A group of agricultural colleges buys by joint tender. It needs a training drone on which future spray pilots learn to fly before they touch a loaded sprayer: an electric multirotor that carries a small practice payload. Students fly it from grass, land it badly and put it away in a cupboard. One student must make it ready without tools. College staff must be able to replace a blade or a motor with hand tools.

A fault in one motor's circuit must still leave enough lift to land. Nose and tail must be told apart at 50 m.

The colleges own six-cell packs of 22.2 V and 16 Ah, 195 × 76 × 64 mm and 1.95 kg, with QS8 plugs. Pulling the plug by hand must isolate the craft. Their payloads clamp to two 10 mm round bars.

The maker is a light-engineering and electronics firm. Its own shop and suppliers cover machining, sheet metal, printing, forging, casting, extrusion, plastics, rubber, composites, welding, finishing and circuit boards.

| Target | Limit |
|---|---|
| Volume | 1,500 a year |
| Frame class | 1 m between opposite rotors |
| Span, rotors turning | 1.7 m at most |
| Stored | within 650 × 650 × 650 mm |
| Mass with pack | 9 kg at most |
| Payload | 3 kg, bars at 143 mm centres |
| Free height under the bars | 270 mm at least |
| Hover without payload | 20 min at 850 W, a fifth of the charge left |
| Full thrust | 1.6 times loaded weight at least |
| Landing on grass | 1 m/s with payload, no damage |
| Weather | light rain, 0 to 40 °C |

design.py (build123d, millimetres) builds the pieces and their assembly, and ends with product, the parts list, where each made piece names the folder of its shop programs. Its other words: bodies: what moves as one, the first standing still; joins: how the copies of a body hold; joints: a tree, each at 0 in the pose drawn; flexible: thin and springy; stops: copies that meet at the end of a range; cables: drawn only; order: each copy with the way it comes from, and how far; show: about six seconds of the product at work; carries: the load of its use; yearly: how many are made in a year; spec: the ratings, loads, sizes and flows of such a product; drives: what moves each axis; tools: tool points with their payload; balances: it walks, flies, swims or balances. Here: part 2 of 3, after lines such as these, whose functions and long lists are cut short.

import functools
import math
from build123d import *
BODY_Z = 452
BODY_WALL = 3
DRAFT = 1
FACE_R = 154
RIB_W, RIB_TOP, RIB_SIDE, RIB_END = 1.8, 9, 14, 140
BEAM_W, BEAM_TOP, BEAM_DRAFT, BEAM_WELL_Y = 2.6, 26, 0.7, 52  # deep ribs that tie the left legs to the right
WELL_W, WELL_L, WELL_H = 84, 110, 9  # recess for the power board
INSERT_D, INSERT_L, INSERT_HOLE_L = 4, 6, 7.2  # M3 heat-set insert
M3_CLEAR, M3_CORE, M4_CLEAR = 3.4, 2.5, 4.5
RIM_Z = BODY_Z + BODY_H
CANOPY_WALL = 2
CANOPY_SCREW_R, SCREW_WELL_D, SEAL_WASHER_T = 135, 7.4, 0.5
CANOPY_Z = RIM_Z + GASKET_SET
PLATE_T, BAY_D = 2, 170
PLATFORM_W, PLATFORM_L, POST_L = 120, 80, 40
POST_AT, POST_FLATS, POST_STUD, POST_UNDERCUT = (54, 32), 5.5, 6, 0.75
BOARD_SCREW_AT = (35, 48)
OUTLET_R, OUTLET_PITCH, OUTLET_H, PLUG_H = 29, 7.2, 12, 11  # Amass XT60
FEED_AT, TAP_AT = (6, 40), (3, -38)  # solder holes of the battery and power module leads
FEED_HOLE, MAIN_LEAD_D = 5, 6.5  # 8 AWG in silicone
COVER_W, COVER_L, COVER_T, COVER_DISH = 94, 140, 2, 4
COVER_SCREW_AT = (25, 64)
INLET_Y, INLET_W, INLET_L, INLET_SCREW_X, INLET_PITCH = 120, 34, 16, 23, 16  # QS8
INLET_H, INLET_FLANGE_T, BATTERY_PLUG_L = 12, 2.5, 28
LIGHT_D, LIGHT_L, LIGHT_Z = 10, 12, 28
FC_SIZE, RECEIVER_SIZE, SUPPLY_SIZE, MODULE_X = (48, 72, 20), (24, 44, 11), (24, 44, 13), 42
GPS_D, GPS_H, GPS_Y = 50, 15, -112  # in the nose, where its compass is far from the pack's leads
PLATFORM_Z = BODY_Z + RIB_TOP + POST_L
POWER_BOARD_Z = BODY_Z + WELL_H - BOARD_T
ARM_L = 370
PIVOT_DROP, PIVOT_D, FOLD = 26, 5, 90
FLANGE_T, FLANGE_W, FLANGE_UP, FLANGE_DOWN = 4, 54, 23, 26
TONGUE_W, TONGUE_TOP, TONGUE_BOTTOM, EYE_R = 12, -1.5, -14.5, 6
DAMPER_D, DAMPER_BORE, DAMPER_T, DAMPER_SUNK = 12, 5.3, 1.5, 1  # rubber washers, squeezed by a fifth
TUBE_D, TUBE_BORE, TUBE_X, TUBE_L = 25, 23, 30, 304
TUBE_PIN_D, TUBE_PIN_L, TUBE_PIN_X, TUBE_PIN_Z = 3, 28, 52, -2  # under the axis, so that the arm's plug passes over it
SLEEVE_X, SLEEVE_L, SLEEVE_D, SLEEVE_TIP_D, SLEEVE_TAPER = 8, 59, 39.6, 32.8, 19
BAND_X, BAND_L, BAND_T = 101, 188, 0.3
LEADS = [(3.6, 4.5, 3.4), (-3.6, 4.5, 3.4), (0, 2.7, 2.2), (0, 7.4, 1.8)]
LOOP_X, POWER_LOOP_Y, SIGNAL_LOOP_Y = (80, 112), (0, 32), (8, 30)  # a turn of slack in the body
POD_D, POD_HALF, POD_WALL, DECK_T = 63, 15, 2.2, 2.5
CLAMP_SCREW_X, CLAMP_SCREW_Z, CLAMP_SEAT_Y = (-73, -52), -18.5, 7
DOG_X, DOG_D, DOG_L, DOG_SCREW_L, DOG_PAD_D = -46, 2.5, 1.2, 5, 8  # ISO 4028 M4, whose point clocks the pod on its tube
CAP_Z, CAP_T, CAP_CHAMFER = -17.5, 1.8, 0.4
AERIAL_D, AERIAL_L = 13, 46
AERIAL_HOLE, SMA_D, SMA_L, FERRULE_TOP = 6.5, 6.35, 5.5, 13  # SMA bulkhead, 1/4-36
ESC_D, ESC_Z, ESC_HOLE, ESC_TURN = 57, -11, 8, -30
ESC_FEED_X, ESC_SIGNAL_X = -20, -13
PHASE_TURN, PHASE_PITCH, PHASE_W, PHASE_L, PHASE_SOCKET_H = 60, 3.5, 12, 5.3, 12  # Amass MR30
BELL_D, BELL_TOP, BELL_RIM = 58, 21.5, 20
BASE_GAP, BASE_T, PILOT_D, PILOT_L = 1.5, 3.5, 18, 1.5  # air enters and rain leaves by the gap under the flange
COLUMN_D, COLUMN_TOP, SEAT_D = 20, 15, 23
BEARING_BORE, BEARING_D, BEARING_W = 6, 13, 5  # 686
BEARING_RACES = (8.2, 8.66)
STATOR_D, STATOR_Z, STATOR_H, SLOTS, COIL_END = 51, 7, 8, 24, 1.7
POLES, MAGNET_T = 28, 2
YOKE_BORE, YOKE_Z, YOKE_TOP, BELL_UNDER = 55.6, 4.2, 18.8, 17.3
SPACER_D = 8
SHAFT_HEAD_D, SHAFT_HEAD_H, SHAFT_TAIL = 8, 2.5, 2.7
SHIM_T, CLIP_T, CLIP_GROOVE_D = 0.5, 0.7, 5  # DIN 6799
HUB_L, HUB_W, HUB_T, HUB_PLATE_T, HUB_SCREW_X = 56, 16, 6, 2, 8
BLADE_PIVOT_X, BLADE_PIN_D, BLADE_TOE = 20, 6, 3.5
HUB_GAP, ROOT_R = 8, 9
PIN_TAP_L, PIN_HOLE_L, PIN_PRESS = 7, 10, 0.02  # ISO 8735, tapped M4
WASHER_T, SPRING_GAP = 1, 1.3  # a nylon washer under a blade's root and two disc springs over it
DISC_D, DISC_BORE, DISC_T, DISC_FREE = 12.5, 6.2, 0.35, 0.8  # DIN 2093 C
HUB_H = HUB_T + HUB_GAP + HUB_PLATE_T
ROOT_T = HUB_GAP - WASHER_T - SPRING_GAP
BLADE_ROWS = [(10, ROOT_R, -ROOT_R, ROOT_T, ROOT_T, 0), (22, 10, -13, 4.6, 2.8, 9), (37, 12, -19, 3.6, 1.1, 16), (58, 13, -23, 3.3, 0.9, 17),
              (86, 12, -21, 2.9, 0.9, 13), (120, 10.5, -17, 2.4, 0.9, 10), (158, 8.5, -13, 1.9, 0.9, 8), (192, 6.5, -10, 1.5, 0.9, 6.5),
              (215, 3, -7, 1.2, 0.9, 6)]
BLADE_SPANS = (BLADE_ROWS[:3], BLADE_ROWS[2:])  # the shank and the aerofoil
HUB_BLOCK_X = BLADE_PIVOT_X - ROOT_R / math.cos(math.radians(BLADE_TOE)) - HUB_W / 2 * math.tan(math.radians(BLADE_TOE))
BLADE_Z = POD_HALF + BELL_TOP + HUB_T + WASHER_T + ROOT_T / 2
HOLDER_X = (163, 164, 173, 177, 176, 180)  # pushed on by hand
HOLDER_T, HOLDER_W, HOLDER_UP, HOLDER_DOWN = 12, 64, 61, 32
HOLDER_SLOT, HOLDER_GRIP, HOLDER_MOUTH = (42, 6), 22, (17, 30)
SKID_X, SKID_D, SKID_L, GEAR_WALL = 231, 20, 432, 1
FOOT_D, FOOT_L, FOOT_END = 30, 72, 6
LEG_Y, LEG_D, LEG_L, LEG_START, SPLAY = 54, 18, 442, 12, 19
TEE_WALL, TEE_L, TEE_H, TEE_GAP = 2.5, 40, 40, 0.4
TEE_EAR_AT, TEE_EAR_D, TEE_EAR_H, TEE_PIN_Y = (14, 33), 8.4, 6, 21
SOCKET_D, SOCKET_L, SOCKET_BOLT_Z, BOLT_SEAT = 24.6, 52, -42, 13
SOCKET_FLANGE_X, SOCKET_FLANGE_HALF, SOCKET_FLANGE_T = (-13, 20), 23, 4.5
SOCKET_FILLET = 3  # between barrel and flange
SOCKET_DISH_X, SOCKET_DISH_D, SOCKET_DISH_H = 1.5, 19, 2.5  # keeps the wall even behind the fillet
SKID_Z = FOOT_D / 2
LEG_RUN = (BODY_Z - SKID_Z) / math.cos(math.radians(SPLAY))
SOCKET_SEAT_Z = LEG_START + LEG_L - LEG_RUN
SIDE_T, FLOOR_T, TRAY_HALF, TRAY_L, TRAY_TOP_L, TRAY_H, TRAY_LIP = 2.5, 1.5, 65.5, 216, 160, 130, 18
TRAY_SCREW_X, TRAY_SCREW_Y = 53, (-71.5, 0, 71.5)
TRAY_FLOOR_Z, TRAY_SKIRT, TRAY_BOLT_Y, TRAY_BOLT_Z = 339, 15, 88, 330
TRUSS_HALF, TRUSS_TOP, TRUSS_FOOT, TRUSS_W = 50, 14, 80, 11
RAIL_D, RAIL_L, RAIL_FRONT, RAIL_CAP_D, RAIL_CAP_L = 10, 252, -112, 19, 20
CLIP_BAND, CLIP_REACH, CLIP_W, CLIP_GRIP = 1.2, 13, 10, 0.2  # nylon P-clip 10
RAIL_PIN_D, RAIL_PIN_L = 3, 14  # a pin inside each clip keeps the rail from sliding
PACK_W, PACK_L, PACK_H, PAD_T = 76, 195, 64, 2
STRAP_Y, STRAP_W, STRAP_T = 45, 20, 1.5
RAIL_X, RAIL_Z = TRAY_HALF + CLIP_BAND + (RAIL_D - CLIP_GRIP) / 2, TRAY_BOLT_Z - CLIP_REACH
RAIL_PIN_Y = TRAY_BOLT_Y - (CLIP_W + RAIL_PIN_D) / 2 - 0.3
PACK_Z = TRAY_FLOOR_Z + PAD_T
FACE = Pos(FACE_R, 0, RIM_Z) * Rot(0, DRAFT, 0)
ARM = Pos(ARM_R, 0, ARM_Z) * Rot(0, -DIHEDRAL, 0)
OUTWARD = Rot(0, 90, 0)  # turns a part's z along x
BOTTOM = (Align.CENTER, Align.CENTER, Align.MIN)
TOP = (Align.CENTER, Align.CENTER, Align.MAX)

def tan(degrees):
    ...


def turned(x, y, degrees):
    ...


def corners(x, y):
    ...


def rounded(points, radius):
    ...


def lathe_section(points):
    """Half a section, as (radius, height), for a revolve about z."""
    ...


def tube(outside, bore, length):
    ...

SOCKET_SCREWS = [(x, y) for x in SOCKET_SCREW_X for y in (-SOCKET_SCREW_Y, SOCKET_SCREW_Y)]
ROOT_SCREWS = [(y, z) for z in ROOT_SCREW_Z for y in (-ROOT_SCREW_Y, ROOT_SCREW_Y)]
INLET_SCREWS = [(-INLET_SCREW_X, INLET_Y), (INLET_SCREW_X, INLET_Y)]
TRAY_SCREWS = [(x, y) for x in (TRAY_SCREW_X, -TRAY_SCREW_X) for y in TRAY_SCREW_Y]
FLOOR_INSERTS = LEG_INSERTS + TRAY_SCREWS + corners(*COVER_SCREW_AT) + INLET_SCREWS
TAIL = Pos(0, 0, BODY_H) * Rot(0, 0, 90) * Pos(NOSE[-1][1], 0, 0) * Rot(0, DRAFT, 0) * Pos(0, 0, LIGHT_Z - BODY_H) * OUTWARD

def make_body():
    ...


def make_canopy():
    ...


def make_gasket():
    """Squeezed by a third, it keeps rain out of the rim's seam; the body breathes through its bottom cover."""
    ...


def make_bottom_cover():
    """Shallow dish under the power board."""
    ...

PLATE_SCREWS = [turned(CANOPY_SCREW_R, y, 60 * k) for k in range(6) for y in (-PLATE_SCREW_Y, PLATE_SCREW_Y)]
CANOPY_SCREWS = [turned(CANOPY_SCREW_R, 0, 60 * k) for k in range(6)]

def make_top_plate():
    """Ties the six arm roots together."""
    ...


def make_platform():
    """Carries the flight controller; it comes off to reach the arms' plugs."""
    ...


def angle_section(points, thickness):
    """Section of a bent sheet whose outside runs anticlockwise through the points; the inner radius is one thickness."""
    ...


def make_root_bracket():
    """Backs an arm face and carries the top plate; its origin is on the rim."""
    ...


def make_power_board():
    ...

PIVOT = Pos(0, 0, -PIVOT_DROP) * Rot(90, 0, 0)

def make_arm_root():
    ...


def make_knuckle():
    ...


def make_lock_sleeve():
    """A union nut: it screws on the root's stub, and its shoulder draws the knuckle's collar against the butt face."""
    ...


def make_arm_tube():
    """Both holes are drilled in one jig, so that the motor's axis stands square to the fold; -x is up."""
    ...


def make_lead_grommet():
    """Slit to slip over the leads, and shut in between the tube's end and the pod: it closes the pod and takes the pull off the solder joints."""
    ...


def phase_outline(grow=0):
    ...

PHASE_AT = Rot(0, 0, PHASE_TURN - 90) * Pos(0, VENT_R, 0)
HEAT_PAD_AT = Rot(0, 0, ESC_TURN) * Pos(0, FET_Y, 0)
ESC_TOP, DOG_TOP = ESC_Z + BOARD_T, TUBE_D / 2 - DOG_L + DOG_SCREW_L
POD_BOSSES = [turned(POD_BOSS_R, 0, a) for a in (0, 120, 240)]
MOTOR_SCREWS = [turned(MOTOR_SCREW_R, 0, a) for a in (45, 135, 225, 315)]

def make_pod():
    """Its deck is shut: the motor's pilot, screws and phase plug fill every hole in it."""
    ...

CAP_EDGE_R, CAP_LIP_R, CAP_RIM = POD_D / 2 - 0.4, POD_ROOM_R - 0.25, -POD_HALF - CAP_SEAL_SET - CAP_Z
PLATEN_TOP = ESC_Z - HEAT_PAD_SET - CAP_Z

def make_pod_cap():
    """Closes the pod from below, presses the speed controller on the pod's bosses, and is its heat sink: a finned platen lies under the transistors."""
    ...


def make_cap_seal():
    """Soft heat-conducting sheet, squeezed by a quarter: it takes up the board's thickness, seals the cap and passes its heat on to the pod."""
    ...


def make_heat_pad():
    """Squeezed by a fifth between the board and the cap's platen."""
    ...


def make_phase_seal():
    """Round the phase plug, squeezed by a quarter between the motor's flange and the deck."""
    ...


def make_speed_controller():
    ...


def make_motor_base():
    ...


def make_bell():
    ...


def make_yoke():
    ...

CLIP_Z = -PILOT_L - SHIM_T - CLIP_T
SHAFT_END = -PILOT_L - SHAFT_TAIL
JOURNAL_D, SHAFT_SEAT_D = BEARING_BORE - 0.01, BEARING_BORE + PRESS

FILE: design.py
def make_motor_shaft():
    journal, seat, head, top = JOURNAL_D / 2, SHAFT_SEAT_D / 2, SHAFT_HEAD_D / 2 - 0.02, BELL_TOP + SHAFT_HEAD_H
    with BuildPart() as shaft:
        revolve(lathe_section([(0, SHAFT_END), (journal - 0.4, SHAFT_END), (journal, SHAFT_END + 0.4), (journal, CLIP_Z), (CLIP_GROOVE_D / 2, CLIP_Z),
                               (CLIP_GROOVE_D / 2, CLIP_Z + CLIP_T + 0.05), (journal, CLIP_Z + CLIP_T + 0.05), (journal, COLUMN_TOP), (seat, COLUMN_TOP),
                               (seat, BELL_TOP), (head, BELL_TOP), (head, top - 0.4), (head - 0.4, top), (0, top)]), Axis.Z)
    return shaft.part


SPACER_Z, SPACER_L = BEARING_W - PILOT_L, COLUMN_TOP + PILOT_L - 2 * BEARING_W


def make_bearing_spacer():
    """Stands between the inner rings."""
    return tube(SPACER_D, BEARING_BORE + 0.1, SPACER_L)


def stator_sheet():
    with BuildSketch(mode=Mode.PRIVATE) as sheet:
        Circle(STATOR_D / 2)
        Circle(STATOR_D / 2 - 1.2, mode=Mode.SUBTRACT)
        with PolarLocations(STATOR_D / 2, SLOTS, 180 / SLOTS):
            Rectangle(4, 1.4, mode=Mode.SUBTRACT)
        with PolarLocations(19, SLOTS):
            Rectangle(11.6, 1.8)
        Circle(14)
        Circle(COLUMN_D / 2, mode=Mode.SUBTRACT)
    return sheet.sketch


def make_stator():
    with BuildPart() as stator:
        extrude(stator_sheet(), amount=STATOR_H)
    return stator.part


def make_windings():
    with BuildPart() as windings:
        with BuildSketch(Plane.XZ):
            with Locations((19.1, STATOR_H / 2)):
                RectangleRounded(9.6, STATOR_H + 2 * COIL_END, 1.4)
        revolve(axis=Axis.Z)
        with Locations((0, 0, -0.5)), PolarLocations(19, SLOTS, 180 / SLOTS):
            Box(12, 0.6, 2 * STATOR_H, align=BOTTOM, mode=Mode.SUBTRACT)
        with PolarLocations(19, SLOTS):
            Box(12, 1.8, STATOR_H, align=BOTTOM, mode=Mode.SUBTRACT)
    return windings.part


def make_magnet_ring():
    with BuildPart() as ring:
        with BuildSketch():
            Circle(YOKE_BORE / 2 - 0.02)
            Circle(YOKE_BORE / 2 - MAGNET_T, mode=Mode.SUBTRACT)
            with PolarLocations(YOKE_BORE / 2 - MAGNET_T, POLES):
                Rectangle(3, 1, mode=Mode.SUBTRACT)
        extrude(amount=STATOR_H + 1)
    return ring.part


# Propeller

def make_hub():
    with BuildPart() as hub:
        with BuildSketch():
            SlotOverall(HUB_L, HUB_W)
        extrude(amount=HUB_T)
        Box(2 * HUB_BLOCK_X, HUB_W, HUB_T + HUB_GAP, align=BOTTOM)  # its corners stop the blades
        with BuildSketch():
            Circle(SHAFT_HEAD_D / 2)
            with GridLocations(2 * HUB_SCREW_X, 0, 2, 1):
                Circle(1.6)
            with GridLocations(2 * BLADE_PIVOT_X, 0, 2, 1):
                Circle((BLADE_PIN_D - PIN_PRESS) / 2)
        extrude(amount=HUB_T + HUB_GAP, mode=Mode.SUBTRACT)
    return hub.part


def make_hub_plate():
    with BuildPart() as plate:
        with BuildSketch():
            SlotOverall(HUB_L, HUB_W)
            with GridLocations(2 * HUB_SCREW_X, 0, 2, 1):
                Circle(1.6, mode=Mode.SUBTRACT)
            with GridLocations(2 * BLADE_PIVOT_X, 0, 2, 1):
                Circle(BLADE_PIN_D / 2 + 0.015, mode=Mode.SUBTRACT)
        extrude(amount=HUB_PLATE_T)
    return plate.part


def aerofoil(hand, x, lead, trail, thick, edge, pitch):
    """A flat-bottomed section with blunt edges; hand is 1 for a blade that turns anticlockwise."""
    def side(sign, share):
        points = []
        for u, full in ((0, 0), (0.08, 0.62), (0.3, 1), (0.6, 0.75), (1, 0)):
            y = lead + (trail - lead) * u
            points.append(Vector(x, hand * y, y * tan(pitch) + sign * (edge / 2 + share * (thick - edge) * full)))
        return points

    upper, lower, spacing = side(1, 0.85), side(-1, 0.15), [0, 0.1, 0.32, 0.61, 1]
    return Wire([Edge.make_spline(upper, parameters=spacing), Edge.make_line(upper[-1], lower[-1]),
                 Edge.make_spline(lower, parameters=spacing), Edge.make_line(lower[0], upper[0])])


def blade(hand):
    """At full speed it pulls 870 N: 13 MPa across the eye and 43 MPa at the edge of its hole."""
    with BuildPart(mode=Mode.PRIVATE) as part:
        with BuildSketch():
            Circle(ROOT_R)
            Rectangle(BLADE_ROWS[0][0], 2 * ROOT_R, align=(Align.MIN, Align.CENTER))
            Circle(BLADE_PIN_D / 2 + 0.1, mode=Mode.SUBTRACT)
        extrude(amount=ROOT_T / 2, both=True)
        for rows in BLADE_SPANS:
            add(Solid.make_loft([aerofoil(hand, *row) for row in rows]))
    return part.part


def make_blade_ccw():
    return blade(1)


def make_blade_cw():
    with BuildPart() as part:
        add(mirror(blade(1), Plane.XZ, mode=Mode.PRIVATE))
    return part.part


def make_blade_holder():
    """Plate of firm foam about the tube's axis, with its mouth to +x."""
    narrow, wide = HOLDER_MOUTH
    with BuildPart() as holder:
        with BuildSketch() as outline:
            with Locations((0, (HOLDER_UP - HOLDER_DOWN) / 2)):
                RectangleRounded(HOLDER_W, HOLDER_UP + HOLDER_DOWN, 11)
            Circle(HOLDER_GRIP / 2, mode=Mode.SUBTRACT)
            Polygon((0, -narrow / 2), (12, -narrow / 2), (HOLDER_W / 2, -wide / 2), (HOLDER_W / 2, wide / 2), (12, narrow / 2), (0, narrow / 2), align=None, mode=Mode.SUBTRACT)
            fillet([v for v in outline.vertices() if v.X > 30 and abs(v.Y) < wide / 2 + 1], 3)
            with Locations((0, BLADE_Z)):
                SlotOverall(*HOLDER_SLOT, mode=Mode.SUBTRACT)
        extrude(amount=HOLDER_T)
    return holder.part


# Landing gear

SOCKET_FACE = Rot(0, SPLAY, 0)  # the body's underside, seen from the leg


def footed(post):
    """A post that stands on an untrimmed flange, rounded where they meet."""
    flange = Plane(SOCKET_FACE).offset(-SOCKET_FLANGE_T)
    with BuildPart(mode=Mode.PRIVATE) as foot:
        add(post)
        split(bisect_by=flange, keep=Keep.BOTTOM)
        with BuildSketch(flange):
            Circle(2 * SOCKET_FLANGE_HALF)
        extrude(amount=SOCKET_FLANGE_T)
        fillet([wire for face in foot.faces().filter_by(flange) for wire in face.inner_wires()][0].edges(), SOCKET_FILLET)
    return foot.part


def socket_dish():
    """The hollow in the flange's face, round the bore."""
    with BuildPart(mode=Mode.PRIVATE) as dish:
        with Locations(SOCKET_FACE * Pos(SOCKET_DISH_X, 0, -SOCKET_DISH_H)):
            Cone(SOCKET_DISH_D / 2, SOCKET_DISH_D / 2 + SOCKET_FLANGE_T, SOCKET_FLANGE_T, align=BOTTOM)
    return dish.part


def socket_moulding():
    """The leg socket before drilling, with z up along the leg."""
    first, last = (x * math.cos(math.radians(SPLAY)) for x in SOCKET_FLANGE_X)
    with BuildPart(mode=Mode.PRIVATE) as barrel:
        with Locations((0, 0, -SOCKET_L)):
            Cone(SOCKET_D / 2 - 0.7, SOCKET_D / 2 - 0.1, SOCKET_L + 8, align=BOTTOM)
    with BuildPart(mode=Mode.PRIVATE) as flats:
        with BuildSketch(Plane.XY.offset(SOCKET_BOLT_Z)):
            RectangleRounded(7, 2 * BOLT_SEAT, 0.8)  # for the cross bolt
        bolt_flats = flats.pending_faces[0]
        extrude(amount=8 - SOCKET_BOLT_Z, taper=-0.6)
        extrude(bolt_flats, amount=-SOCKET_L - SOCKET_BOLT_Z, taper=0.6)
    with BuildPart(mode=Mode.PRIVATE) as moulding:
        add([footed(barrel.part), footed(flats.part)])
        with BuildSketch(Plane.XY.offset(8)):
            with Locations(((first + last) / 2, 0)):
                RectangleRounded(last - first + 0.4, 2 * SOCKET_FLANGE_HALF, 5)
        extrude(amount=-SOCKET_L - 10, taper=DRAFT, mode=Mode.INTERSECT)
        revolve(lathe_section([(0, -SOCKET_L), (LEG_D / 2 - 0.02, -SOCKET_L), (LEG_D / 2 - 0.45, SOCKET_SEAT_Z), (LEG_D / 2 - 1.2, SOCKET_SEAT_Z),
                               (LEG_D / 2 - 1.5, 9), (0, 9)]), Axis.Z, mode=Mode.SUBTRACT)
        add(socket_dish(), mode=Mode.SUBTRACT)
    return moulding.part


def make_leg_socket():
    with BuildPart() as socket:
        add(socket_moulding())
        with Locations((0, 0, SOCKET_SEAT_Z)):
            Cylinder(LEG_D / 2 + 0.025, SOCKET_L, align=TOP, mode=Mode.SUBTRACT)
        with Locations(*[SOCKET_FACE * Pos(x, y, 0) for x, y in SOCKET_SCREWS]):
            Cylinder(M3_CLEAR / 2, 3 * SOCKET_FLANGE_T, mode=Mode.SUBTRACT)
        with Locations(Pos(0, 0, SOCKET_BOLT_Z) * Rot(90, 0, 0)):
            Cylinder(1.6, 3 * BOLT_SEAT, mode=Mode.SUBTRACT)
    return socket.part


LEG_BOLT_Z = LEG_RUN + SOCKET_BOLT_Z - LEG_START


def make_leg():
    with BuildPart() as leg:
        add(tube(LEG_D, LEG_D - 2 * GEAR_WALL, LEG_L))
        with Locations(Pos(0, 0, LEG_BOLT_Z) * Rot(90, 0, 0), Pos(0, 0, TEE_PIN_Y - LEG_START) * OUTWARD):
            Cylinder(1.6, 2 * LEG_D, mode=Mode.SUBTRACT)
    return leg.part


def make_skid():
    with BuildPart() as skid:
        add(tube(SKID_D, SKID_D - 2 * GEAR_WALL, SKID_L))
        with Locations(*[Pos(0, 0, SKID_L / 2 + y) * OUTWARD for y in (-LEG_Y, LEG_Y)]):
            Cylinder(1.6, 2 * SKID_D, mode=Mode.SUBTRACT)
    return skid.part


TEE_SCREWS, TEE_BOLTS = [(-TEE_EAR_AT[0], TEE_EAR_AT[1]), TEE_EAR_AT], [(0, 0), (0, TEE_PIN_Y)]


def make_tee_half():
    """Two of these join a leg, along y, to a skid, along x; a bolt passes through each tube."""
    with BuildPart() as tee:
        Cylinder(SKID_D / 2 + TEE_WALL, TEE_L + 2, rotation=(0, 90, 0))
        Cylinder(LEG_D / 2 + TEE_WALL, TEE_H + 1, rotation=(-90, 0, 0), align=BOTTOM)
        with BuildSketch():
            with Locations((0, TEE_EAR_AT[1])):
                SlotCenterToCenter(2 * TEE_EAR_AT[0], TEE_EAR_D)
        extrude(amount=TEE_EAR_H, taper=DRAFT)
        with Locations(*TEE_BOLTS):
            Cone(TEE_EAR_D / 2 + 0.2, TEE_EAR_D / 2 - 0.2, BOLT_SEAT, align=BOTTOM)
        with BuildSketch(Plane.XY.offset(TEE_GAP)):
            Rectangle(TEE_L, 2 * TEE_H)
        extrude(amount=BOLT_SEAT, taper=DRAFT, mode=Mode.INTERSECT)
        Cylinder(SKID_D / 2, 2 * TEE_L, rotation=(0, 90, 0), mode=Mode.SUBTRACT)
        Cylinder(LEG_D / 2 - GEAR_WALL, TEE_H, rotation=(-90, 0, 0), align=BOTTOM, mode=Mode.SUBTRACT)
        with Locations((0, LEG_START, 0)):
            Cylinder(LEG_D / 2, TEE_H, rotation=(-90, 0, 0), align=BOTTOM, mode=Mode.SUBTRACT)
        with Locations(*TEE_SCREWS, *TEE_BOLTS):
            Cylinder(1.6, 3 * BOLT_SEAT, mode=Mode.SUBTRACT)
    return tee.part


def rubber_cap(outside, length, tube_d, end):
    """Pushed over a tube's end, which it grips by 0.4; its mouth is at z = 0."""
    with BuildPart(mode=Mode.PRIVATE) as cap:
        Cylinder(outside / 2, length, align=BOTTOM)
        fillet(cap.edges().group_by(Axis.Z)[-1], outside / 4)
        chamfer(cap.edges().group_by(Axis.Z)[0], 1.5)
        grip = tube_d / 2 - 0.2
        revolve(lathe_section([(0, 0), (grip + 0.8, 0), (grip, 1.5), (grip, length - end), (0, length - end)]), Axis.Z, mode=Mode.SUBTRACT)
    return cap.part


def make_skid_end():
    return rubber_cap(FOOT_D, FOOT_L, SKID_D, FOOT_END)


def make_rail_cap():
    return rubber_cap(RAIL_CAP_D, RAIL_CAP_L, RAIL_D, 4)


# Tray

def tray_side_outline():
    """Seen from outside, with the body's underside at y = 0."""
    with BuildSketch(mode=Mode.PRIVATE) as outline:
        half = [(TRAY_L / 2, -TRAY_H), (TRAY_L / 2, 30 - TRAY_H), (TRAY_TOP_L / 2, -14), (TRAY_TOP_L / 2, 0)]
        Polygon(*half, *[(-x, y) for x, y in reversed(half)], align=None)
        fillet([v for v in outline.vertices() if v.Y < -1], 6)
        lean = TRUSS_W * math.hypot(TRUSS_HALF, TRUSS_FOOT - TRUSS_TOP) / (TRUSS_FOOT - TRUSS_TOP) / 2
        rise = lean * (TRUSS_FOOT - TRUSS_TOP) / TRUSS_HALF
        add(rounded([(lean - TRUSS_HALF, -TRUSS_FOOT), (TRUSS_HALF - lean, -TRUSS_FOOT), (0, -TRUSS_TOP - rise)], 4), mode=Mode.SUBTRACT)
        for s in (-1, 1):
            add(rounded([(s * lean, -TRUSS_TOP), (s * TRUSS_HALF, rise - TRUSS_FOOT), (s * TRUSS_HALF, -TRUSS_TOP)][::s], 4), mode=Mode.SUBTRACT)
            with Locations((s * 74, -66)):
                SlotOverall(44, 7, rotation=90, mode=Mode.SUBTRACT)
        with Locations((0, TRAY_BOLT_Z - BODY_Z)), GridLocations(2 * TRAY_BOLT_Y, 0, 2, 1):
            Circle(M4_CLEAR / 2, mode=Mode.SUBTRACT)
    return outline.sketch


def make_tray_side():
    """Its outer face is x = 0 and its lip lies under z = 0."""
    with BuildPart() as side:
        extrude(Plane.XZ * angle_section([(0, -TRAY_H), (0, 0), (-TRAY_LIP, 0)], SIDE_T), amount=TRAY_L / 2, both=True)
        extrude(Plane.YZ * tray_side_outline(), amount=TRAY_LIP + 1, both=True, mode=Mode.INTERSECT)
        with Locations(*[(TRAY_SCREW_X - TRAY_HALF, y) for y in TRAY_SCREW_Y]):
            Cylinder(M3_CLEAR / 2, 3 * SIDE_T, mode=Mode.SUBTRACT)
    return side.part


def floor_slots():
    with BuildSketch(mode=Mode.PRIVATE) as slots:
        with GridLocations(PACK_W + 2, 2 * STRAP_Y, 2, 2):
            RectangleRounded(3, STRAP_W + 3, 1)
        for x in (10, 28, 45, 53):
            with Locations(*corners(x, 78), (x, 0), (-x, 0)):
                SlotOverall(32, 4, rotation=90)
        with Locations(*corners(32, TRAY_L / 2 - 6)):
            SlotOverall(44, 4)
    return slots.sketch


FLOOR_HALF = TRAY_HALF - SIDE_T


def make_tray_floor():
    with BuildPart() as floor:
        line = [(FLOOR_HALF, -TRAY_SKIRT), (FLOOR_HALF, 0), (-FLOOR_HALF, 0), (-FLOOR_HALF, -TRAY_SKIRT)]
        extrude(Plane.XZ * angle_section(line, FLOOR_T), amount=TRAY_L / 2, both=True)
        extrude(floor_slots(), amount=2 * FLOOR_T, both=True, mode=Mode.SUBTRACT)
        with Locations(*[Pos(0, y, TRAY_BOLT_Z - TRAY_FLOOR_Z) * OUTWARD for y in (-TRAY_BOLT_Y, TRAY_BOLT_Y)]):
            Cylinder(M4_CLEAR / 2, 3 * TRAY_HALF, mode=Mode.SUBTRACT)
    return floor.part


def make_rail():
    with BuildPart() as rail:
        add(tube(RAIL_D, RAIL_D - 2 * GEAR_WALL, RAIL_L))
        with Locations(*[Pos(0, 0, y - RAIL_FRONT) * Rot(90, 0, 0) for y in (-RAIL_PIN_Y, RAIL_PIN_Y)]):
            Cylinder(RAIL_PIN_D / 2, 2 * RAIL_D, mode=Mode.SUBTRACT)
    return rail.part


def make_battery_pad():
    with BuildPart() as pad:
        with BuildSketch():
            RectangleRounded(PACK_W - 6, PACK_L - 70, 6)
        extrude(amount=PAD_T)
    return pad.part


# Bought parts

def hex_socket(across, top, depth):
    with BuildPart(mode=Mode.PRIVATE) as socket:
        with BuildSketch(Plane.XY.offset(top)):
            RegularPolygon(across / 2, 6, major_radius=False)
        extrude(amount=-depth)
    return socket.part


@functools.cache
def make_button_screw(d, length):
    """ISO 7380."""
    head, high = 0.95 * d, 0.55 * d
    with BuildPart() as screw:
        revolve(lathe_section([(0, -length), (0.38 * d, -length), (d / 2, 0.12 * d - length), (d / 2, 0), (head, 0), (head, 0.15 * high),
                               (0.75 * head, 0.7 * high), (0.42 * head, high), (0, high)]), Axis.Z)
        add(hex_socket(0.64 * d, high, 0.6 * high), mode=Mode.SUBTRACT)
    return screw.part


def make_cap_screw(length):
    """ISO 4762, M3."""
    with BuildPart() as screw:
        revolve(lathe_section([(0, -length), (1.15, -length), (1.5, 0.35 - length), (1.5, 0), (2.75, 0), (2.75, 2.7), (2.5, 3), (0, 3)]), Axis.Z)
        add(hex_socket(2.5, 3, 1.65), mode=Mode.SUBTRACT)
    return screw.part


def make_shoulder_screw(shoulder, head, neck, length):
    """A 5 mm h8 shoulder on z = 0, with an M4 thread below it."""
    with BuildPart() as screw:
        revolve(lathe_section([(0, -length), (1.6, -length), (2, 0.4 - length), (2, -neck), (1.5, -neck), (1.5, 0), (2.2, 0), (2.49, 0.3), (2.49, shoulder),
                               (4.5, shoulder), (4.5, shoulder + head - 0.4), (4.1, shoulder + head), (0, shoulder + head)]), Axis.Z)
        add(hex_socket(2.5, shoulder + head, 2), mode=Mode.SUBTRACT)
    return screw.part


def make_dog_screw():
    """ISO 4028, M4, with its top on z = 0."""
    with BuildPart() as screw:
        revolve(lathe_section([(0, -DOG_SCREW_L), (DOG_D / 2 - 0.2, -DOG_SCREW_L), (DOG_D / 2, 0.2 - DOG_SCREW_L), (DOG_D / 2, DOG_L - DOG_SCREW_L), (1.6, DOG_L - DOG_SCREW_L),
                               (2, DOG_L + 0.4 - DOG_SCREW_L), (2, -0.4), (1.6, 0), (0, 0)]), Axis.Z)
        add(hex_socket(2, 0, 2), mode=Mode.SUBTRACT)
    return screw.part


def make_blade_pin():
    """ISO 8735: pressed in the hub, and held at its top by the hub plate, so that the blade loads it in double shear."""
    radius = BLADE_PIN_D / 2
    with BuildPart() as pin:
        revolve(lathe_section([(0, 0), (radius - 0.3, 0), (radius, 1), (radius, HUB_H - 0.3), (radius - 0.3, HUB_H), (2, HUB_H), (2, HUB_H - PIN_TAP_L),
                               (1.65, HUB_H - PIN_TAP_L), (1.65, HUB_H - PIN_HOLE_L), (0, HUB_H - PIN_HOLE_L - 1)]), Axis.Z)
    return pin.part


def make_disc_spring():
    """Unloaded, with its inner edge under z = 0; two back to back press a blade with about 90 N."""
    inner, outer = DISC_BORE / 2, DISC_D / 2
    with BuildPart() as disc:
        revolve(lathe_section([(inner, 0), (inner, -DISC_T), (outer, -DISC_FREE), (outer, DISC_T - DISC_FREE)]), Axis.Z)
    return disc.part


def make_nut(d, across, high, collar=0):
    with BuildPart() as nut:
        with BuildSketch():
            RegularPolygon(across / 2, 6, major_radius=False)
        extrude(amount=high)
        if collar:
            Cylinder(0.47 * across, high + collar, align=BOTTOM)
        Cylinder(d / 2, 20, mode=Mode.SUBTRACT)
    return nut.part


def make_insert():
    with BuildPart() as insert:
        Cylinder(INSERT_D / 2, INSERT_L, align=TOP)
        Cylinder(1.5, INSERT_L, align=TOP, mode=Mode.SUBTRACT)
    return insert.part


def make_post():
    with BuildPart() as post:
        Cylinder(0.59 * POST_FLATS, POST_L, align=BOTTOM)
        chamfer(post.edges().filter_by(GeomType.CIRCLE), 0.08 * POST_FLATS)
        with BuildSketch():
            RegularPolygon(POST_FLATS / 2, 6, major_radius=False, rotation=30)
        extrude(amount=POST_L, mode=Mode.INTERSECT)
        with Locations((0, 0, POST_L)):
            Cylinder(1.5, POST_STUD, align=TOP, mode=Mode.SUBTRACT)
        Cylinder(1.175, POST_UNDERCUT, align=TOP)
        with Locations((0, 0, -POST_UNDERCUT)):
            Cylinder(1.5, POST_STUD - POST_UNDERCUT, align=TOP)
        chamfer(post.edges().group_by(Axis.Z)[0], 0.3)
    return post.part


def make_e_clip():
    with BuildPart() as clip:
        with BuildSketch():
            Circle(5.5)
            Circle(CLIP_GROOVE_D / 2, mode=Mode.SUBTRACT)
            Polygon((0, -2.05), (2, -2.05), (6, -2.3), (6, 2.3), (2, 2.05), (0, 2.05), align=None, mode=Mode.SUBTRACT)
        extrude(amount=CLIP_T)
    return clip.part


def make_rail_clip():
    """Nylon P-clip: its lower leg lies on z = 0, the rail runs along y."""
    loop, knee = (RAIL_D - CLIP_GRIP + CLIP_BAND) / 2, 1 + CLIP_BAND / 2
    centre, upper, end = loop + CLIP_BAND / 2, 1.5 * CLIP_BAND, CLIP_REACH + 5
    fall = math.degrees(math.asin((centre - upper - knee) / (loop + knee)))
    turn = turned(loop + knee, 0, fall)[0]
    with BuildPart() as clip:
        with BuildLine(Plane.XZ) as path:
            Line((end, CLIP_BAND / 2), (0, CLIP_BAND / 2))
            CenterArc((0, centre), loop, -90, -270 - fall)
            CenterArc((turn, upper + knee), knee, 180 - fall, 90 + fall)
            Line((turn, upper), (end, upper))
        with BuildSketch(Plane(origin=(end, 0, CLIP_BAND / 2), x_dir=(0, 1, 0), z_dir=(-1, 0, 0))):
            Rectangle(CLIP_W, CLIP_BAND - 0.02)
        sweep(path=path.line)
        with Locations((CLIP_REACH, 0)):
            Cylinder(2.2, 10, mode=Mode.SUBTRACT)
    return clip.part


def make_module(width, length, high):
    """A cased electronic unit on its adhesive pad."""
    with BuildPart() as module:
        with BuildSketch():
            RectangleRounded(width, length, 3)
        extrude(amount=high)
        chamfer(module.edges().group_by(Axis.Z)[-1], 1.5)
    return module.part


def make_satellite_unit():
    with BuildPart() as unit:
        Cylinder(GPS_D / 2, GPS_H, align=BOTTOM)
        fillet(unit.edges().group_by(Axis.Z)[-1], 5)
    return unit.part


def make_tail_light():
    with BuildPart() as light:
        revolve(lathe_section([(0, -LIGHT_L), (LIGHT_D / 2, -LIGHT_L), (LIGHT_D / 2, 0), (6.5, 0), (6.5, 1), (4, 2.5), (0, 3)]), Axis.Z)
    return light.part


def make_aerial():
    """On an SMA bulkhead, with the ferrule of its lead."""
    with BuildPart() as aerial:
        Cylinder(AERIAL_D / 2, AERIAL_L, align=TOP)
        fillet(aerial.edges().group_by(Axis.Z)[0], 2)
        Cylinder(SMA_D / 2, SMA_L, align=BOTTOM)
        Cylinder(1.6, FERRULE_TOP, align=BOTTOM)
    return aerial.part


def make_blanking_plug():
    """Shuts the hole of a cap that has no aerial."""
    stem = AERIAL_HOLE / 2 + 0.2
    with BuildPart() as plug:
        revolve(lathe_section([(0, -1), (4.5, -1), (5, 0), (stem, 0), (stem, CAP_T + 1), (stem - 0.8, CAP_T + 2), (0, CAP_T + 2)]), Axis.Z)
    return plug.part


def xt_outline(width, length):
    """The keyed outline of an XT plug."""
    x, y, key = width / 2, length / 2, length / 3
    with BuildSketch(mode=Mode.PRIVATE) as outline:
        Polygon((-x, -y), (x - key, -y), (x, key - y), (x, y - key), (x - key, y), (-x, y), align=None)
    return outline.sketch


def make_outlet():
    with BuildPart() as outlet:
        extrude(xt_outline(15.6, 8.2), amount=OUTLET_H)
        extrude(Pos(0, 0, OUTLET_H - 7) * xt_outline(13.6, 6.2), amount=7, mode=Mode.SUBTRACT)
    return outlet.part


def make_arm_plug():
    with BuildPart() as plug:
        extrude(xt_outline(15.6, 8.2), amount=PLUG_H)
        extrude(xt_outline(13.64, 6.24), amount=-7)
    return plug.part


def make_phase_socket():
    with BuildPart() as socket:
        extrude(phase_outline(), amount=PHASE_SOCKET_H)
        extrude(Pos(0, 0, PHASE_SOCKET_H - 6) * xt_outline(PHASE_W - 3, PHASE_L - 2), amount=6, mode=Mode.SUBTRACT)
    return socket.part


def make_phase_plug():
    """With its sheath, which is potted in the motor's flange; the board's socket meets it as the board goes in."""
    with BuildPart() as plug:
        extrude(phase_outline(), amount=POD_HALF + BASE_T - ESC_TOP - PHASE_SOCKET_H)
        extrude(xt_outline(PHASE_W - 2.96, PHASE_L - 1.96), amount=-6)
    return plug.part


def make_inlet():
    """Its flange lies under z = 0 and its mouth looks down."""
    with BuildPart() as inlet:
        with BuildSketch():
            SlotOverall(2 * INLET_SCREW_X + 10, INLET_L + 3)
            with GridLocations(2 * INLET_SCREW_X, 0, 2, 1):
                Circle(1.6, mode=Mode.SUBTRACT)
        extrude(amount=-INLET_FLANGE_T)
        with BuildSketch():
            RectangleRounded(INLET_W, INLET_L, 1)
        extrude(amount=INLET_H)
        extrude(Pos(0, 0, -INLET_FLANGE_T) * xt_outline(INLET_W - 3, INLET_L - 3), amount=10, mode=Mode.SUBTRACT)
    return inlet.part


def make_battery_plug():
    with BuildPart() as plug:
        extrude(xt_outline(INLET_W, INLET_L), amount=-BATTERY_PLUG_L)
        extrude(xt_outline(INLET_W - 2.96, INLET_L - 2.96), amount=10)
    return plug.part


def make_battery():
    """Strapped in for flight."""
    with BuildPart() as pack:
        Box(PACK_W, PACK_L, PACK_H, align=BOTTOM)
        fillet(pack.edges(), 4)
    return pack.part


def make_strap():
    """Round the pack and, through two slots, under the tray's floor."""
    under = -PAD_T - FLOOR_T
    with BuildPart() as strap:
        for grow, mode in ((STRAP_T, Mode.ADD), (0, Mode.SUBTRACT)):
            with BuildSketch(Plane.XZ) as loop:
                with Locations((0, (PACK_H + under) / 2)):
                    Rectangle(PACK_W + 2 * grow, PACK_H - under + 2 * grow)
                fillet(loop.vertices().group_by(Axis.Y)[-1], 4 + grow)
                fillet(loop.vertices().group_by(Axis.Y)[0], 0.4 + grow)
            extrude(amount=STRAP_W / 2, both=True, mode=mode)
    return strap.part


# Places. Arms 1 to 6 count anticlockwise from +x; odd rotors turn anticlockwise.
SIX = range(1, 7)
TURNS = [Rot(0, 0, 60 * k) for k in range(6)]
ARMS = [turn * ARM for turn in TURNS]
PODS = [arm * Pos(ARM_L, 0, 0) for arm in ARMS]
MOTORS = [pod * Pos(0, 0, POD_HALF) for pod in PODS]
HUBS = [motor * Pos(0, 0, BELL_TOP) * Rot(0, 0, 90) for motor in MOTORS]
BLADES = [[pod * Pos(0, s * BLADE_PIVOT_X, BLADE_Z) * Rot(0, 0, 180 + s * BLADE_TOE) for s in (1, -1)] for pod in PODS]
HOLDER_SIDES = (1, 1, -1, -1, -1, 1)
HOLDERS = [arm * Pos(x + HOLDER_T / 2, 0, 0) * Rot(0, 0, 90 - 90 * s) * Plane.YZ.offset(-HOLDER_T / 2).location for arm, x, s in zip(ARMS, HOLDER_X, HOLDER_SIDES)]
BANDED_ARMS, AERIAL_ARMS, BLANKED_ARMS = (5, 6), (2, 3), (1, 4, 5, 6)

SIDES = [Rot(0, 0, 0), Rot(0, 0, 180)]
LEGS = [side * Pos(SKID_X, y, SKID_Z) * Rot(0, -SPLAY, 0) for side in SIDES for y in (-LEG_Y, LEG_Y)]
SOCKETS = [leg * Pos(0, 0, LEG_RUN) for leg in LEGS]
LEG_BOLTS = [socket * Pos(0, 0, SOCKET_BOLT_Z) * Rot(90 * s, 0, 0) for socket, s in zip(SOCKETS, (1, -1, 1, -1))]  # their heads face away from the other leg
TEES = [leg * Plane.YZ.location for leg in LEGS]
TRAY_BOLTS = [side * Pos(TRAY_HALF, y, TRAY_BOLT_Z) * OUTWARD for side in SIDES for y in (-TRAY_BOLT_Y, TRAY_BOLT_Y)]
OUTLETS = [turn * Pos(OUTLET_R, 0, BODY_Z + WELL_H) * Rot(0, 0, -90) for turn in TURNS]
UNDER = Rot(180, 0, 0)
ALONG_Y, AGAINST_Y = Rot(-90, 0, 0), Rot(90, 0, 0)
PIVOT_L, PIVOT_WASHER_T = 25, 1.6
PIVOT_THREAD = (2, 8)  # from the shoulder: end of the neck, and tip
FOOT_Y = SKID_L / 2 + FOOT_END - FOOT_L
MODULE_Z = PLATFORM_Z + PLATE_T

if __name__ == "__main__":
    body, canopy, gasket, bottom_cover = make_body(), make_canopy(), make_gasket(), make_bottom_cover()
    top_plate, platform, root_bracket, power_board = make_top_plate(), make_platform(), make_root_bracket(), make_power_board()
    arm_root, knuckle, lock_sleeve, arm_tube, lead_grommet = make_arm_root(), make_knuckle(), make_lock_sleeve(), make_arm_tube(), make_lead_grommet()
    pod, pod_cap, speed_controller, cap_seal, heat_pad = make_pod(), make_pod_cap(), make_speed_controller(), make_cap_seal(), make_heat_pad()
    phase_socket, phase_plug, phase_seal, blanking_plug = make_phase_socket(), make_phase_plug(), make_phase_seal(), make_blanking_plug()
    motor_base, bell, yoke, motor_shaft = make_motor_base(), make_bell(), make_yoke(), make_motor_shaft()
    stator, windings, magnet_ring, bearing_spacer = make_stator(), make_windings(), make_magnet_ring(), make_bearing_spacer()
    hub, hub_plate, blade_ccw, blade_cw, blade_holder = make_hub(), make_hub_plate(), make_blade_ccw(), make_blade_cw(), make_blade_holder()
    leg_socket, leg, skid, tee_half, skid_end = make_leg_socket(), make_leg(), make_skid(), make_tee_half(), make_skid_end()
    tray_side, tray_floor, rail, rail_cap, rail_clip = make_tray_side(), make_tray_floor(), make_rail(), make_rail_cap(), make_rail_clip()
    insert, post, e_clip, aerial, outlet, arm_plug, strap = make_insert(), make_post(), make_e_clip(), make_aerial(), make_outlet(), make_arm_plug(), make_strap()
    m3x5, m3x6, m3x8, m3x10, m3x12, m3x20, m3x35 = (make_button_screw(3, length) for length in (5, 6, 8, 10, 12, 20, 35))
    m4x6, m4x14, clamp_screw, dog_screw = make_button_screw(4, 6), make_button_screw(4, 14), make_cap_screw(14), make_dog_screw()
    pivot_screw, blade_pin = make_shoulder_screw(PIVOT_L, 4, *PIVOT_THREAD), make_blade_pin()
    nut_m3, nut_m4, aerial_nut = make_nut(3, 5.5, 2.4, 1.6), make_nut(4, 7, 3.2, 1.8), make_nut(SMA_D, 8, 1.6)
    inner_ring, outer_ring = tube(BEARING_RACES[0], BEARING_BORE, BEARING_W), tube(BEARING_D, BEARING_RACES[1], BEARING_W)
    shim, blade_washer, disc_spring = tube(8, BEARING_BORE, SHIM_T), tube(12, 6.4, WASHER_T), make_disc_spring()
    canopy_washer, pivot_washer, damper = tube(7, 3.2, SEAL_WASHER_T), tube(12, 4.3, PIVOT_WASHER_T), tube(DAMPER_D, DAMPER_BORE, DAMPER_T)
    tube_pin, rail_pin, band = tube(TUBE_PIN_D, 1.8, TUBE_PIN_L), tube(RAIL_PIN_D, 1.8, RAIL_PIN_L), tube(TUBE_D + 2 * BAND_T, TUBE_D, BAND_L)
    bearing_places = [m * Pos(0, 0, z) for m in MOTORS for z in (-PILOT_L, COLUMN_TOP - BEARING_W)]

    assembly = Compound(children=[
        Pos(0, 0, BODY_Z) * body,  # Body-1
        Pos(0, 0, RIM_Z) * gasket,  # Gasket-1
        Pos(0, 0, CANOPY_Z) * canopy,  # Canopy-1
        *[Pos(x, y, CANOPY_Z + CANOPY_WALL) * canopy_washer for x, y in CANOPY_SCREWS],  # Canopy washer
        *[Pos(x, y, CANOPY_Z + CANOPY_WALL + SEAL_WASHER_T) * m3x8 for x, y in CANOPY_SCREWS],  # Canopy screw
        Pos(0, 0, CANOPY_Z - PLATE_T) * top_plate,  # Top plate-1
        *[Pos(x, y, CANOPY_Z) * m3x5 for x, y in PLATE_SCREWS],  # Top plate screw
        *[Pos(x, y, BODY_Z) * UNDER * insert for x, y in FLOOR_INSERTS],  # Insert
        *[Pos(x, y, BODY_Z + WELL_H) * UNDER * insert for x, y in corners(*BOARD_SCREW_AT)],  # Insert
        *[Pos(x, y, BODY_Z + RIB_TOP) * insert for x, y in corners(*POST_AT)],  # Insert
        Pos(0, 0, POWER_BOARD_Z) * power_board,  # Power board-1
        *[Pos(x, y, POWER_BOARD_Z) * UNDER * m3x8 for x, y in corners(*BOARD_SCREW_AT)],  # Power board screw
        *[place * outlet for place in OUTLETS],  # Outlet
        *[place * Pos(0, 0, OUTLET_H) * arm_plug for place in OUTLETS],  # Arm plug
        Pos(0, 0, BODY_Z) * bottom_cover,  # Bottom cover-1
        *[Pos(x, y, BODY_Z - COVER_T) * UNDER * m3x8 for x, y in corners(*COVER_SCREW_AT)],  # Cover screw
        Pos(0, INLET_Y, BODY_Z) * make_inlet(),  # Battery socket-1
        *[Pos(x, y, BODY_Z - INLET_FLANGE_T) * UNDER * m3x8 for x, y in INLET_SCREWS],  # Battery socket screw
        Pos(0, INLET_Y, BODY_Z - INLET_FLANGE_T) * make_battery_plug(),  # Battery plug-1
        *[Pos(x, y, BODY_Z + RIB_TOP) * post for x, y in corners(*POST_AT)],  # Post
        Pos(0, 0, PLATFORM_Z) * platform,  # Platform-1
        *[Pos(x, y, MODULE_Z) * m3x6 for x, y in corners(*POST_AT)],  # Platform screw
        Pos(0, 0, MODULE_Z) * make_module(*FC_SIZE),  # Flight controller-1
        Pos(MODULE_X, 0, MODULE_Z) * make_module(*SUPPLY_SIZE),  # Power module-1
        Pos(-MODULE_X, 0, MODULE_Z) * make_module(*RECEIVER_SIZE),  # Receiver-1
        Pos(0, GPS_Y, CANOPY_Z) * make_satellite_unit(),  # Satellite unit-1
        Pos(0, 0, BODY_Z) * TAIL * make_tail_light(),  # Tail light-1
        Pos(0, 0, BODY_Z) * TAIL * Pos(0, 0, -BODY_WALL) * UNDER * make_nut(LIGHT_D, 13, 2.5),  # Tail light nut-1
        *[turn * Pos(FACE_R, 0, RIM_Z) * root_bracket for turn in TURNS],  # Root bracket
        *[arm * arm_root for arm in ARMS],  # Arm root
        *[turn * FACE * Pos(FLANGE_T, y, z) * OUTWARD * m3x10 for turn in TURNS for y, z in ROOT_SCREWS],  # Root screw
        *[arm * Pos(0, PIVOT_L / 2, -PIVOT_DROP) * AGAINST_Y * pivot_screw for arm in ARMS],  # Pivot screw
        *[arm * Pos(0, PIVOT_L / 2, -PIVOT_DROP) * ALONG_Y * pivot_washer for arm in ARMS],  # Pivot washer
        *[arm * Pos(0, PIVOT_L / 2 + PIVOT_WASHER_T, -PIVOT_DROP) * ALONG_Y * nut_m4 for arm in ARMS],  # Pivot nut
        *[arm * PIVOT * Rot(turn, 0, 0) * Pos(0, 0, TONGUE_W / 2 - DAMPER_SUNK) * damper for arm in ARMS for turn in (0, 180)],  # Friction washer
        *[arm * knuckle for arm in ARMS],  # Knuckle
        *[arm * Pos(TUBE_X, 0, 0) * OUTWARD * arm_tube for arm in ARMS],  # Arm tube
        *[arm * Pos(TUBE_X + TUBE_L, 0, 0) * OUTWARD * lead_grommet for arm in ARMS],  # Lead grommet
        *[arm * Pos(TUBE_PIN_X, -TUBE_PIN_L / 2, TUBE_PIN_Z) * ALONG_Y * tube_pin for arm in ARMS],  # Tube pin
        *[arm * Pos(SLEEVE_X, 0, 0) * OUTWARD * lock_sleeve for arm in ARMS],  # Lock sleeve
        *[ARMS[k - 1] * Pos(BAND_X, 0, 0) * OUTWARD * band for k in BANDED_ARMS],  # Heading sleeve
        *[place * pod for place in PODS],  # Pod
        *[place * Pos(x, CLAMP_SEAT_Y, CLAMP_SCREW_Z) * ALONG_Y * clamp_screw for place in PODS for x in CLAMP_SCREW_X],  # Clamp screw
        *[place * Pos(0, 0, ESC_Z) * Rot(0, 0, ESC_TURN) * speed_controller for place in PODS],  # Speed controller
        *[place * Pos(DOG_X, 0, DOG_TOP) * dog_screw for place in PODS],  # Dog screw
        *[place * Pos(0, 0, ESC_TOP) * PHASE_AT * phase_socket for place in PODS],  # Phase socket
        *[place * Pos(0, 0, ESC_TOP + PHASE_SOCKET_H) * PHASE_AT * phase_plug for place in PODS],  # Phase plug
        *[m * PHASE_AT * phase_seal for m in MOTORS],  # Phase seal
        *[place * Pos(0, 0, CAP_Z) * pod_cap for place in PODS],  # Pod cap
        *[place * Pos(0, 0, CAP_Z + CAP_RIM) * cap_seal for place in PODS],  # Cap seal
        *[place * Pos(0, 0, CAP_Z + PLATEN_TOP) * HEAT_PAD_AT * heat_pad for place in PODS],  # Heat pad
        *[PODS[k - 1] * Pos(0, 0, CAP_Z) * blanking_plug for k in BLANKED_ARMS],  # Blanking plug
        *[place * Pos(x, y, CAP_Z) * UNDER * m3x12 for place in PODS for x, y in POD_BOSSES],  # Pod cap screw
        *[PODS[k - 1] * Pos(0, 0, CAP_Z) * aerial for k in AERIAL_ARMS],  # Aerial
        *[PODS[k - 1] * Pos(0, 0, CAP_Z + CAP_T) * aerial_nut for k in AERIAL_ARMS],  # Aerial nut
        *[m * motor_base for m in MOTORS],  # Motor base
        *[m * Pos(x, y, -DECK_T) * UNDER * m3x6 for m in MOTORS for x, y in MOTOR_SCREWS],  # Motor screw
        *[m * Pos(0, 0, STATOR_Z) * stator for m in MOTORS],  # Stator
        *[m * Pos(0, 0, STATOR_Z) * windings for m in MOTORS],  # Windings
        *[place * outer_ring for place in bearing_places],  # Bearing outer ring
        *[place * inner_ring for place in bearing_places],  # Bearing inner ring
        *[m * Pos(0, 0, SPACER_Z) * bearing_spacer for m in MOTORS],  # Bearing spacer
        *[m * bell for m in MOTORS],  # Bell
        *[m * Pos(0, 0, YOKE_Z) * yoke for m in MOTORS],  # Yoke
        *[m * Pos(0, 0, STATOR_Z - 0.5) * magnet_ring for m in MOTORS],  # Magnet ring
        *[m * motor_shaft for m in MOTORS],  # Motor shaft
        *[m * Pos(0, 0, CLIP_Z + CLIP_T) * shim for m in MOTORS],  # Shim
        *[m * Pos(0, 0, CLIP_Z) * e_clip for m in MOTORS],  # Shaft clip
        *[h * hub for h in HUBS],  # Hub
        *[h * Pos(0, 0, HUB_T + HUB_GAP) * hub_plate for h in HUBS],  # Hub plate
        *[h * Pos(s * HUB_SCREW_X, 0, HUB_H) * m3x20 for h in HUBS for s in (1, -1)],  # Hub screw
        *[h * Pos(s * BLADE_PIVOT_X, 0, 0) * blade_pin for h in HUBS for s in (1, -1)],  # Blade pin
        *[h * Pos(s * BLADE_PIVOT_X, 0, HUB_H) * m4x6 for h in HUBS for s in (1, -1)],  # Blade screw
        *[h * Pos(s * BLADE_PIVOT_X, 0, HUB_T) * blade_washer for h in HUBS for s in (1, -1)],  # Blade washer
        *[h * Pos(s * BLADE_PIVOT_X, 0, HUB_T + HUB_GAP - SPRING_GAP / 2) * Rot(turn, 0, 0) * disc_spring for h in HUBS for turn in (0, 180) for s in (1, -1)],  # Disc spring
        *[place * blade_ccw for pair in BLADES[0::2] for place in pair],  # Blade CCW
        *[place * blade_cw for pair in BLADES[1::2] for place in pair],  # Blade CW
        *[place * blade_holder for place in HOLDERS],  # Blade holder
        *[place * leg_socket for place in SOCKETS],  # Leg socket
        *[place * SOCKET_FACE * Pos(x, y, -SOCKET_FLANGE_T) * UNDER * m3x10 for place in SOCKETS for x, y in SOCKET_SCREWS],  # Leg socket screw
        *[place * Pos(0, 0, LEG_START) * leg for place in LEGS],  # Leg
        *[place * Pos(0, 0, BOLT_SEAT) * m3x35 for place in LEG_BOLTS],  # Leg bolt
        *[place * Pos(0, 0, -BOLT_SEAT) * UNDER * nut_m3 for place in LEG_BOLTS],  # Leg nut
        *[place * Rot(0, turn, 0) * tee_half for place in TEES for turn in (0, 180)],  # Tee half
        *[place * Pos(x, y, TEE_EAR_H) * m3x20 for place in TEES for x, y in TEE_SCREWS],  # Tee screw
        *[place * Pos(x, y, -TEE_EAR_H) * UNDER * nut_m3 for place in TEES for x, y in TEE_SCREWS],  # Tee nut
        *[place * Pos(x, y, BOLT_SEAT) * m3x35 for place in TEES for x, y in TEE_BOLTS],  # Tee bolt
        *[place * Pos(x, y, -BOLT_SEAT) * UNDER * nut_m3 for place in TEES for x, y in TEE_BOLTS],  # Tee bolt nut
        *[place * Pos(0, LEG_Y - SKID_L / 2, 0) * ALONG_Y * skid for place in LEGS[0::2]],  # Skid
        *[Pos(x, -FOOT_Y, SKID_Z) * AGAINST_Y * skid_end for x in (SKID_X, -SKID_X)],  # Front skid end
        *[Pos(x, FOOT_Y, SKID_Z) * ALONG_Y * skid_end for x in (SKID_X, -SKID_X)],  # Rear skid end
        *[side * Pos(TRAY_HALF, 0, BODY_Z) * tray_side for side in SIDES],  # Tray side
        *[Pos(x, y, BODY_Z - SIDE_T) * UNDER * m3x8 for x, y in TRAY_SCREWS],  # Tray screw
        Pos(0, 0, TRAY_FLOOR_Z) * tray_floor,  # Tray floor-1
        *[place * Rot(0, 0, 180) * Pos(-CLIP_REACH, 0, 0) * rail_clip for place in TRAY_BOLTS],  # Rail clip
        *[place * Pos(0, 0, 2 * CLIP_BAND) * m4x14 for place in TRAY_BOLTS],  # Tray bolt
        *[place * Pos(0, 0, -SIDE_T - FLOOR_T) * UNDER * nut_m4 for place in TRAY_BOLTS],  # Tray nut
        *[Pos(x, RAIL_FRONT, RAIL_Z) * ALONG_Y * rail for x in (RAIL_X, -RAIL_X)],  # Rail
        *[Pos(x, y, RAIL_Z - RAIL_PIN_L / 2) * rail_pin for x in (RAIL_X, -RAIL_X) for y in (-RAIL_PIN_Y, RAIL_PIN_Y)],  # Rail pin
        *[Pos(x, RAIL_FRONT + RAIL_L + 4 - RAIL_CAP_L, RAIL_Z) * ALONG_Y * rail_cap for x in (RAIL_X, -RAIL_X)],  # Rail cap
        Pos(0, 0, TRAY_FLOOR_Z) * make_battery_pad(),  # Battery pad-1
        Pos(0, 0, PACK_Z) * make_battery(),  # Battery-1
        *[Pos(0, y, PACK_Z) * strap for y in (-STRAP_Y, STRAP_Y)],  # Battery strap
    ])


def point(place, x=0, y=0, z=0):
    return [round(v, 3) for v in (place * Pos(x, y, z)).position]


def way(place, x=0, y=0, z=0):
    return [round(v, 6) for v in (Location((0, 0, 0), place.orientation) * Pos(x, y, z)).position]


def copies(name, k=1, count=1):
    """The k-th set of so many copies."""
    return [f"{name}-{(k - 1) * count + n}" for n in range(1, count + 1)]


def blade_copies(k):
    return copies("Blade CCW" if k % 2 else "Blade CW", (k + 1) // 2, 2)


def put(names, direction=None, travel=0):
    step = {"put": [names] if isinstance(names, str) else names}
    return {**step, "from": direction, "travel": travel} if direction else step


def made(folder, material, finish, **more):
    return {"folder": folder, "material": material, "finish": finish, **more}


def bought(name, material, finish, grams, **more):
    return {"bought": name, "material": material, "finish": finish, "grams": grams, **more}


def screw(size, finish="stainless steel"):
    return {"bought": size, "finish": finish}


def thread(male, d, pitch, start, end):
    return {"male": male, "d": d, "pitch": pitch, "from": list(start), "to": list(end)}


def tapped(start, end):
    return thread(False, 3, 0.5, start, end)


def cable(d, colour, path):
    """A lead through (body, point) corners, each rounded to 3.3 diameters."""
    spots = [Vector(p) for _, p in path]
    ways = [(b - a).normalized() for a, b in zip(spots, spots[1:])]
    through = [(path[0][0], spots[0], ways[0])]
    for (on, _), spot, before, after in zip(path[1:], spots[1:], ways, ways[1:]):
        back = 3.3 * d * tan(before.get_angle(after) / 2)
        through += [(on, spot - before * back, before), (on, spot + after * back, after)] if back > 0.3 else [(on, spot, after)]
    through.append((path[-1][0], spots[-1], ways[-1]))
    return {"d": d, "finish": f"{colour} rubber", "through": [[on, [round(v, 2) for v in p], [round(v, 4) for v in w]] for on, p, w in through]}


def on(name, place, *spots):
    return [(name, point(place, *spot)) for spot in spots]


def in_body(*spots):
    return on("frame", Pos(), *spots)


def arm_lead(k, lead, colour, start, end_x, end_z):
    """From its start in the body, over the fold and down the tube into the pod."""
    y, z, d = lead
    return cable(d, colour, start + on("frame", ARMS[k - 1], (-28, y, z), (-8, y, z)) + on(f"arm {k}", ARMS[k - 1], (TUBE_X, y, z))
                 + on(f"arm {k}", PODS[k - 1], (end_x, y, z), (end_x, y, end_z)))


def service_loop(k, side, span, shift=0):
    """A turn of slack over the body's deep ribs, from which the fold draws about 45 mm; shift widens it all round."""
    near, far, inner, outer = LOOP_X[0] - shift, LOOP_X[1] + shift, span[0] - shift, span[1] + shift
    spots = ((far, inner), (far, outer), (near, outer), (near, inner))
    return on("frame", TURNS[k - 1], *[(x, side * y, BODY_Z + 44 - 4 * n) for n, (x, y) in enumerate(spots)])


LOOP_SIDES = dict(zip(SIX, (1, -1, 1, -1, -1, 1)))  # the power pairs loop away from nose and tail, the signal leads toward them


def harness():
    board_top, plug_top, upper = BODY_Z + WELL_H, BODY_Z + WELL_H + OUTLET_H + PLUG_H, BODY_Z + 44
    fc_x, fc_y, module_y, low, high = FC_SIZE[0] / 2, FC_SIZE[1] / 2, SUPPLY_SIZE[1] / 2, MODULE_Z + 4, MODULE_Z + 10
    plug_end, inlet_top, over_beams = BODY_Z - INLET_FLANGE_T - BATTERY_PLUG_L, BODY_Z + INLET_H, BODY_Z + BEAM_TOP + 9
    leads, light = [], point(Pos(0, 0, BODY_Z) * TAIL, z=-LIGHT_L)
    for s, colour, lead in zip((1, -1), ("red", "black"), LEADS):
        x, feed = s * INLET_PITCH / 2, (s * FEED_AT[0], FEED_AT[1])
        leads.append(cable(MAIN_LEAD_D, colour, in_body((x, PACK_L / 2, PACK_Z + 40), (x, INLET_Y, PACK_Z + 40), (x, INLET_Y, plug_end))))
        leads.append(cable(MAIN_LEAD_D, colour, in_body((x, INLET_Y, inlet_top), (x, INLET_Y, over_beams), (*feed, over_beams), (*feed, board_top))))
        x, y = s * TAP_AT[0], TAP_AT[1]
        leads.append(cable(1.6, colour, in_body((x, y, board_top), (x, y, upper - 4), (MODULE_X + x, -52, upper - 4), (MODULE_X + x, -52, low), (MODULE_X + x, -module_y, low))))
        for k, side in LOOP_SIDES.items():  # plus and minus are twisted together, so that their fields cancel
            y = s * OUTLET_PITCH / 2
            start = on("frame", TURNS[k - 1], (OUTLET_R, y, plug_top), (OUTLET_R, y, upper), (60, y / 2, upper))
            leads.append(arm_lead(k, lead, colour, start + service_loop(k, side, POWER_LOOP_Y, -side * y / 2), ESC_FEED_X, ESC_TOP))
        x = 1.2 * s
        leads.append(cable(1.4, colour, in_body((x, *light[1:]), (x, 140, light[2]), (x, 130, upper), (x, 72, upper), (x, 58, low), (x, fc_y, low))))
    leads.append(cable(2.2, "white", in_body((0, PACK_L / 2, PACK_Z + 50), (0, INLET_Y, PACK_Z + 50), (0, INLET_Y, plug_end))))
    leads.append(cable(2.2, "white", in_body((0, INLET_Y, inlet_top), (0, INLET_Y, upper - 4), (0, 68, upper - 4), (6, 52, low), (6, fc_y, low))))
    for k, side in LOOP_SIDES.items():
        sx, sy = (1 if k in (1, 2, 6) else -1), (1 if k in (2, 3) else -1)
        start = [(sx * fc_x, -28, high), (sx * 68, -28, high), (sx * 74, -8, upper)] if k in (1, 4) else [(sx * 16, sy * fc_y, high), (sx * 16, sy * 52, high), (sx * 30, sy * 68, upper)]
        under_pair = on("frame", TURNS[k - 1], (104, -side * 6, BODY_Z + 25))
        leads.append(arm_lead(k, LEADS[2], "white", in_body(*start) + service_loop(k, -side, SIGNAL_LOOP_Y) + under_pair, ESC_SIGNAL_X, ESC_TOP))
        for n, colour in zip((-1, 0, 1), ("red", "yellow", "black")):
            leads.append(cable(2.4, colour, on(f"arm {k}", MOTORS[k - 1] * PHASE_AT, (n * PHASE_PITCH, 0, BASE_T), (n * PHASE_PITCH, 0, STATOR_Z - COIL_END))))
    for k, start in zip(AERIAL_ARMS, ([(-36, module_y, low), (-36, 44, low), (-30, 46, high + 6), (22, 46, high + 6), (30, 72, upper + 3)],
                                      [(-46, module_y, low), (-46, 50, low), (-30, 72, upper + 3)])):
        leads.append(arm_lead(k, LEADS[3], "grey", in_body(*start) + service_loop(k, -LOOP_SIDES[k], SIGNAL_LOOP_Y, -2.2), 0, CAP_Z + FERRULE_TOP))
    for z, colour in ((low - 1, "black"), (low + 2, "red"), (low + 5, "yellow")):
        leads.append(cable(1.6, colour, in_body((MODULE_X, module_y, z), (MODULE_X, 31, z), (fc_x, 31, z))))
    for z in (low, low + 3):
        leads.append(cable(2.2, "black", in_body((-MODULE_X, -module_y, z), (-MODULE_X, -32, z), (-fc_x, -32, z))))
    leads.append(cable(3, "black", in_body((0, GPS_Y + GPS_D / 2, high), (0, -fc_y, high))))
    return leads
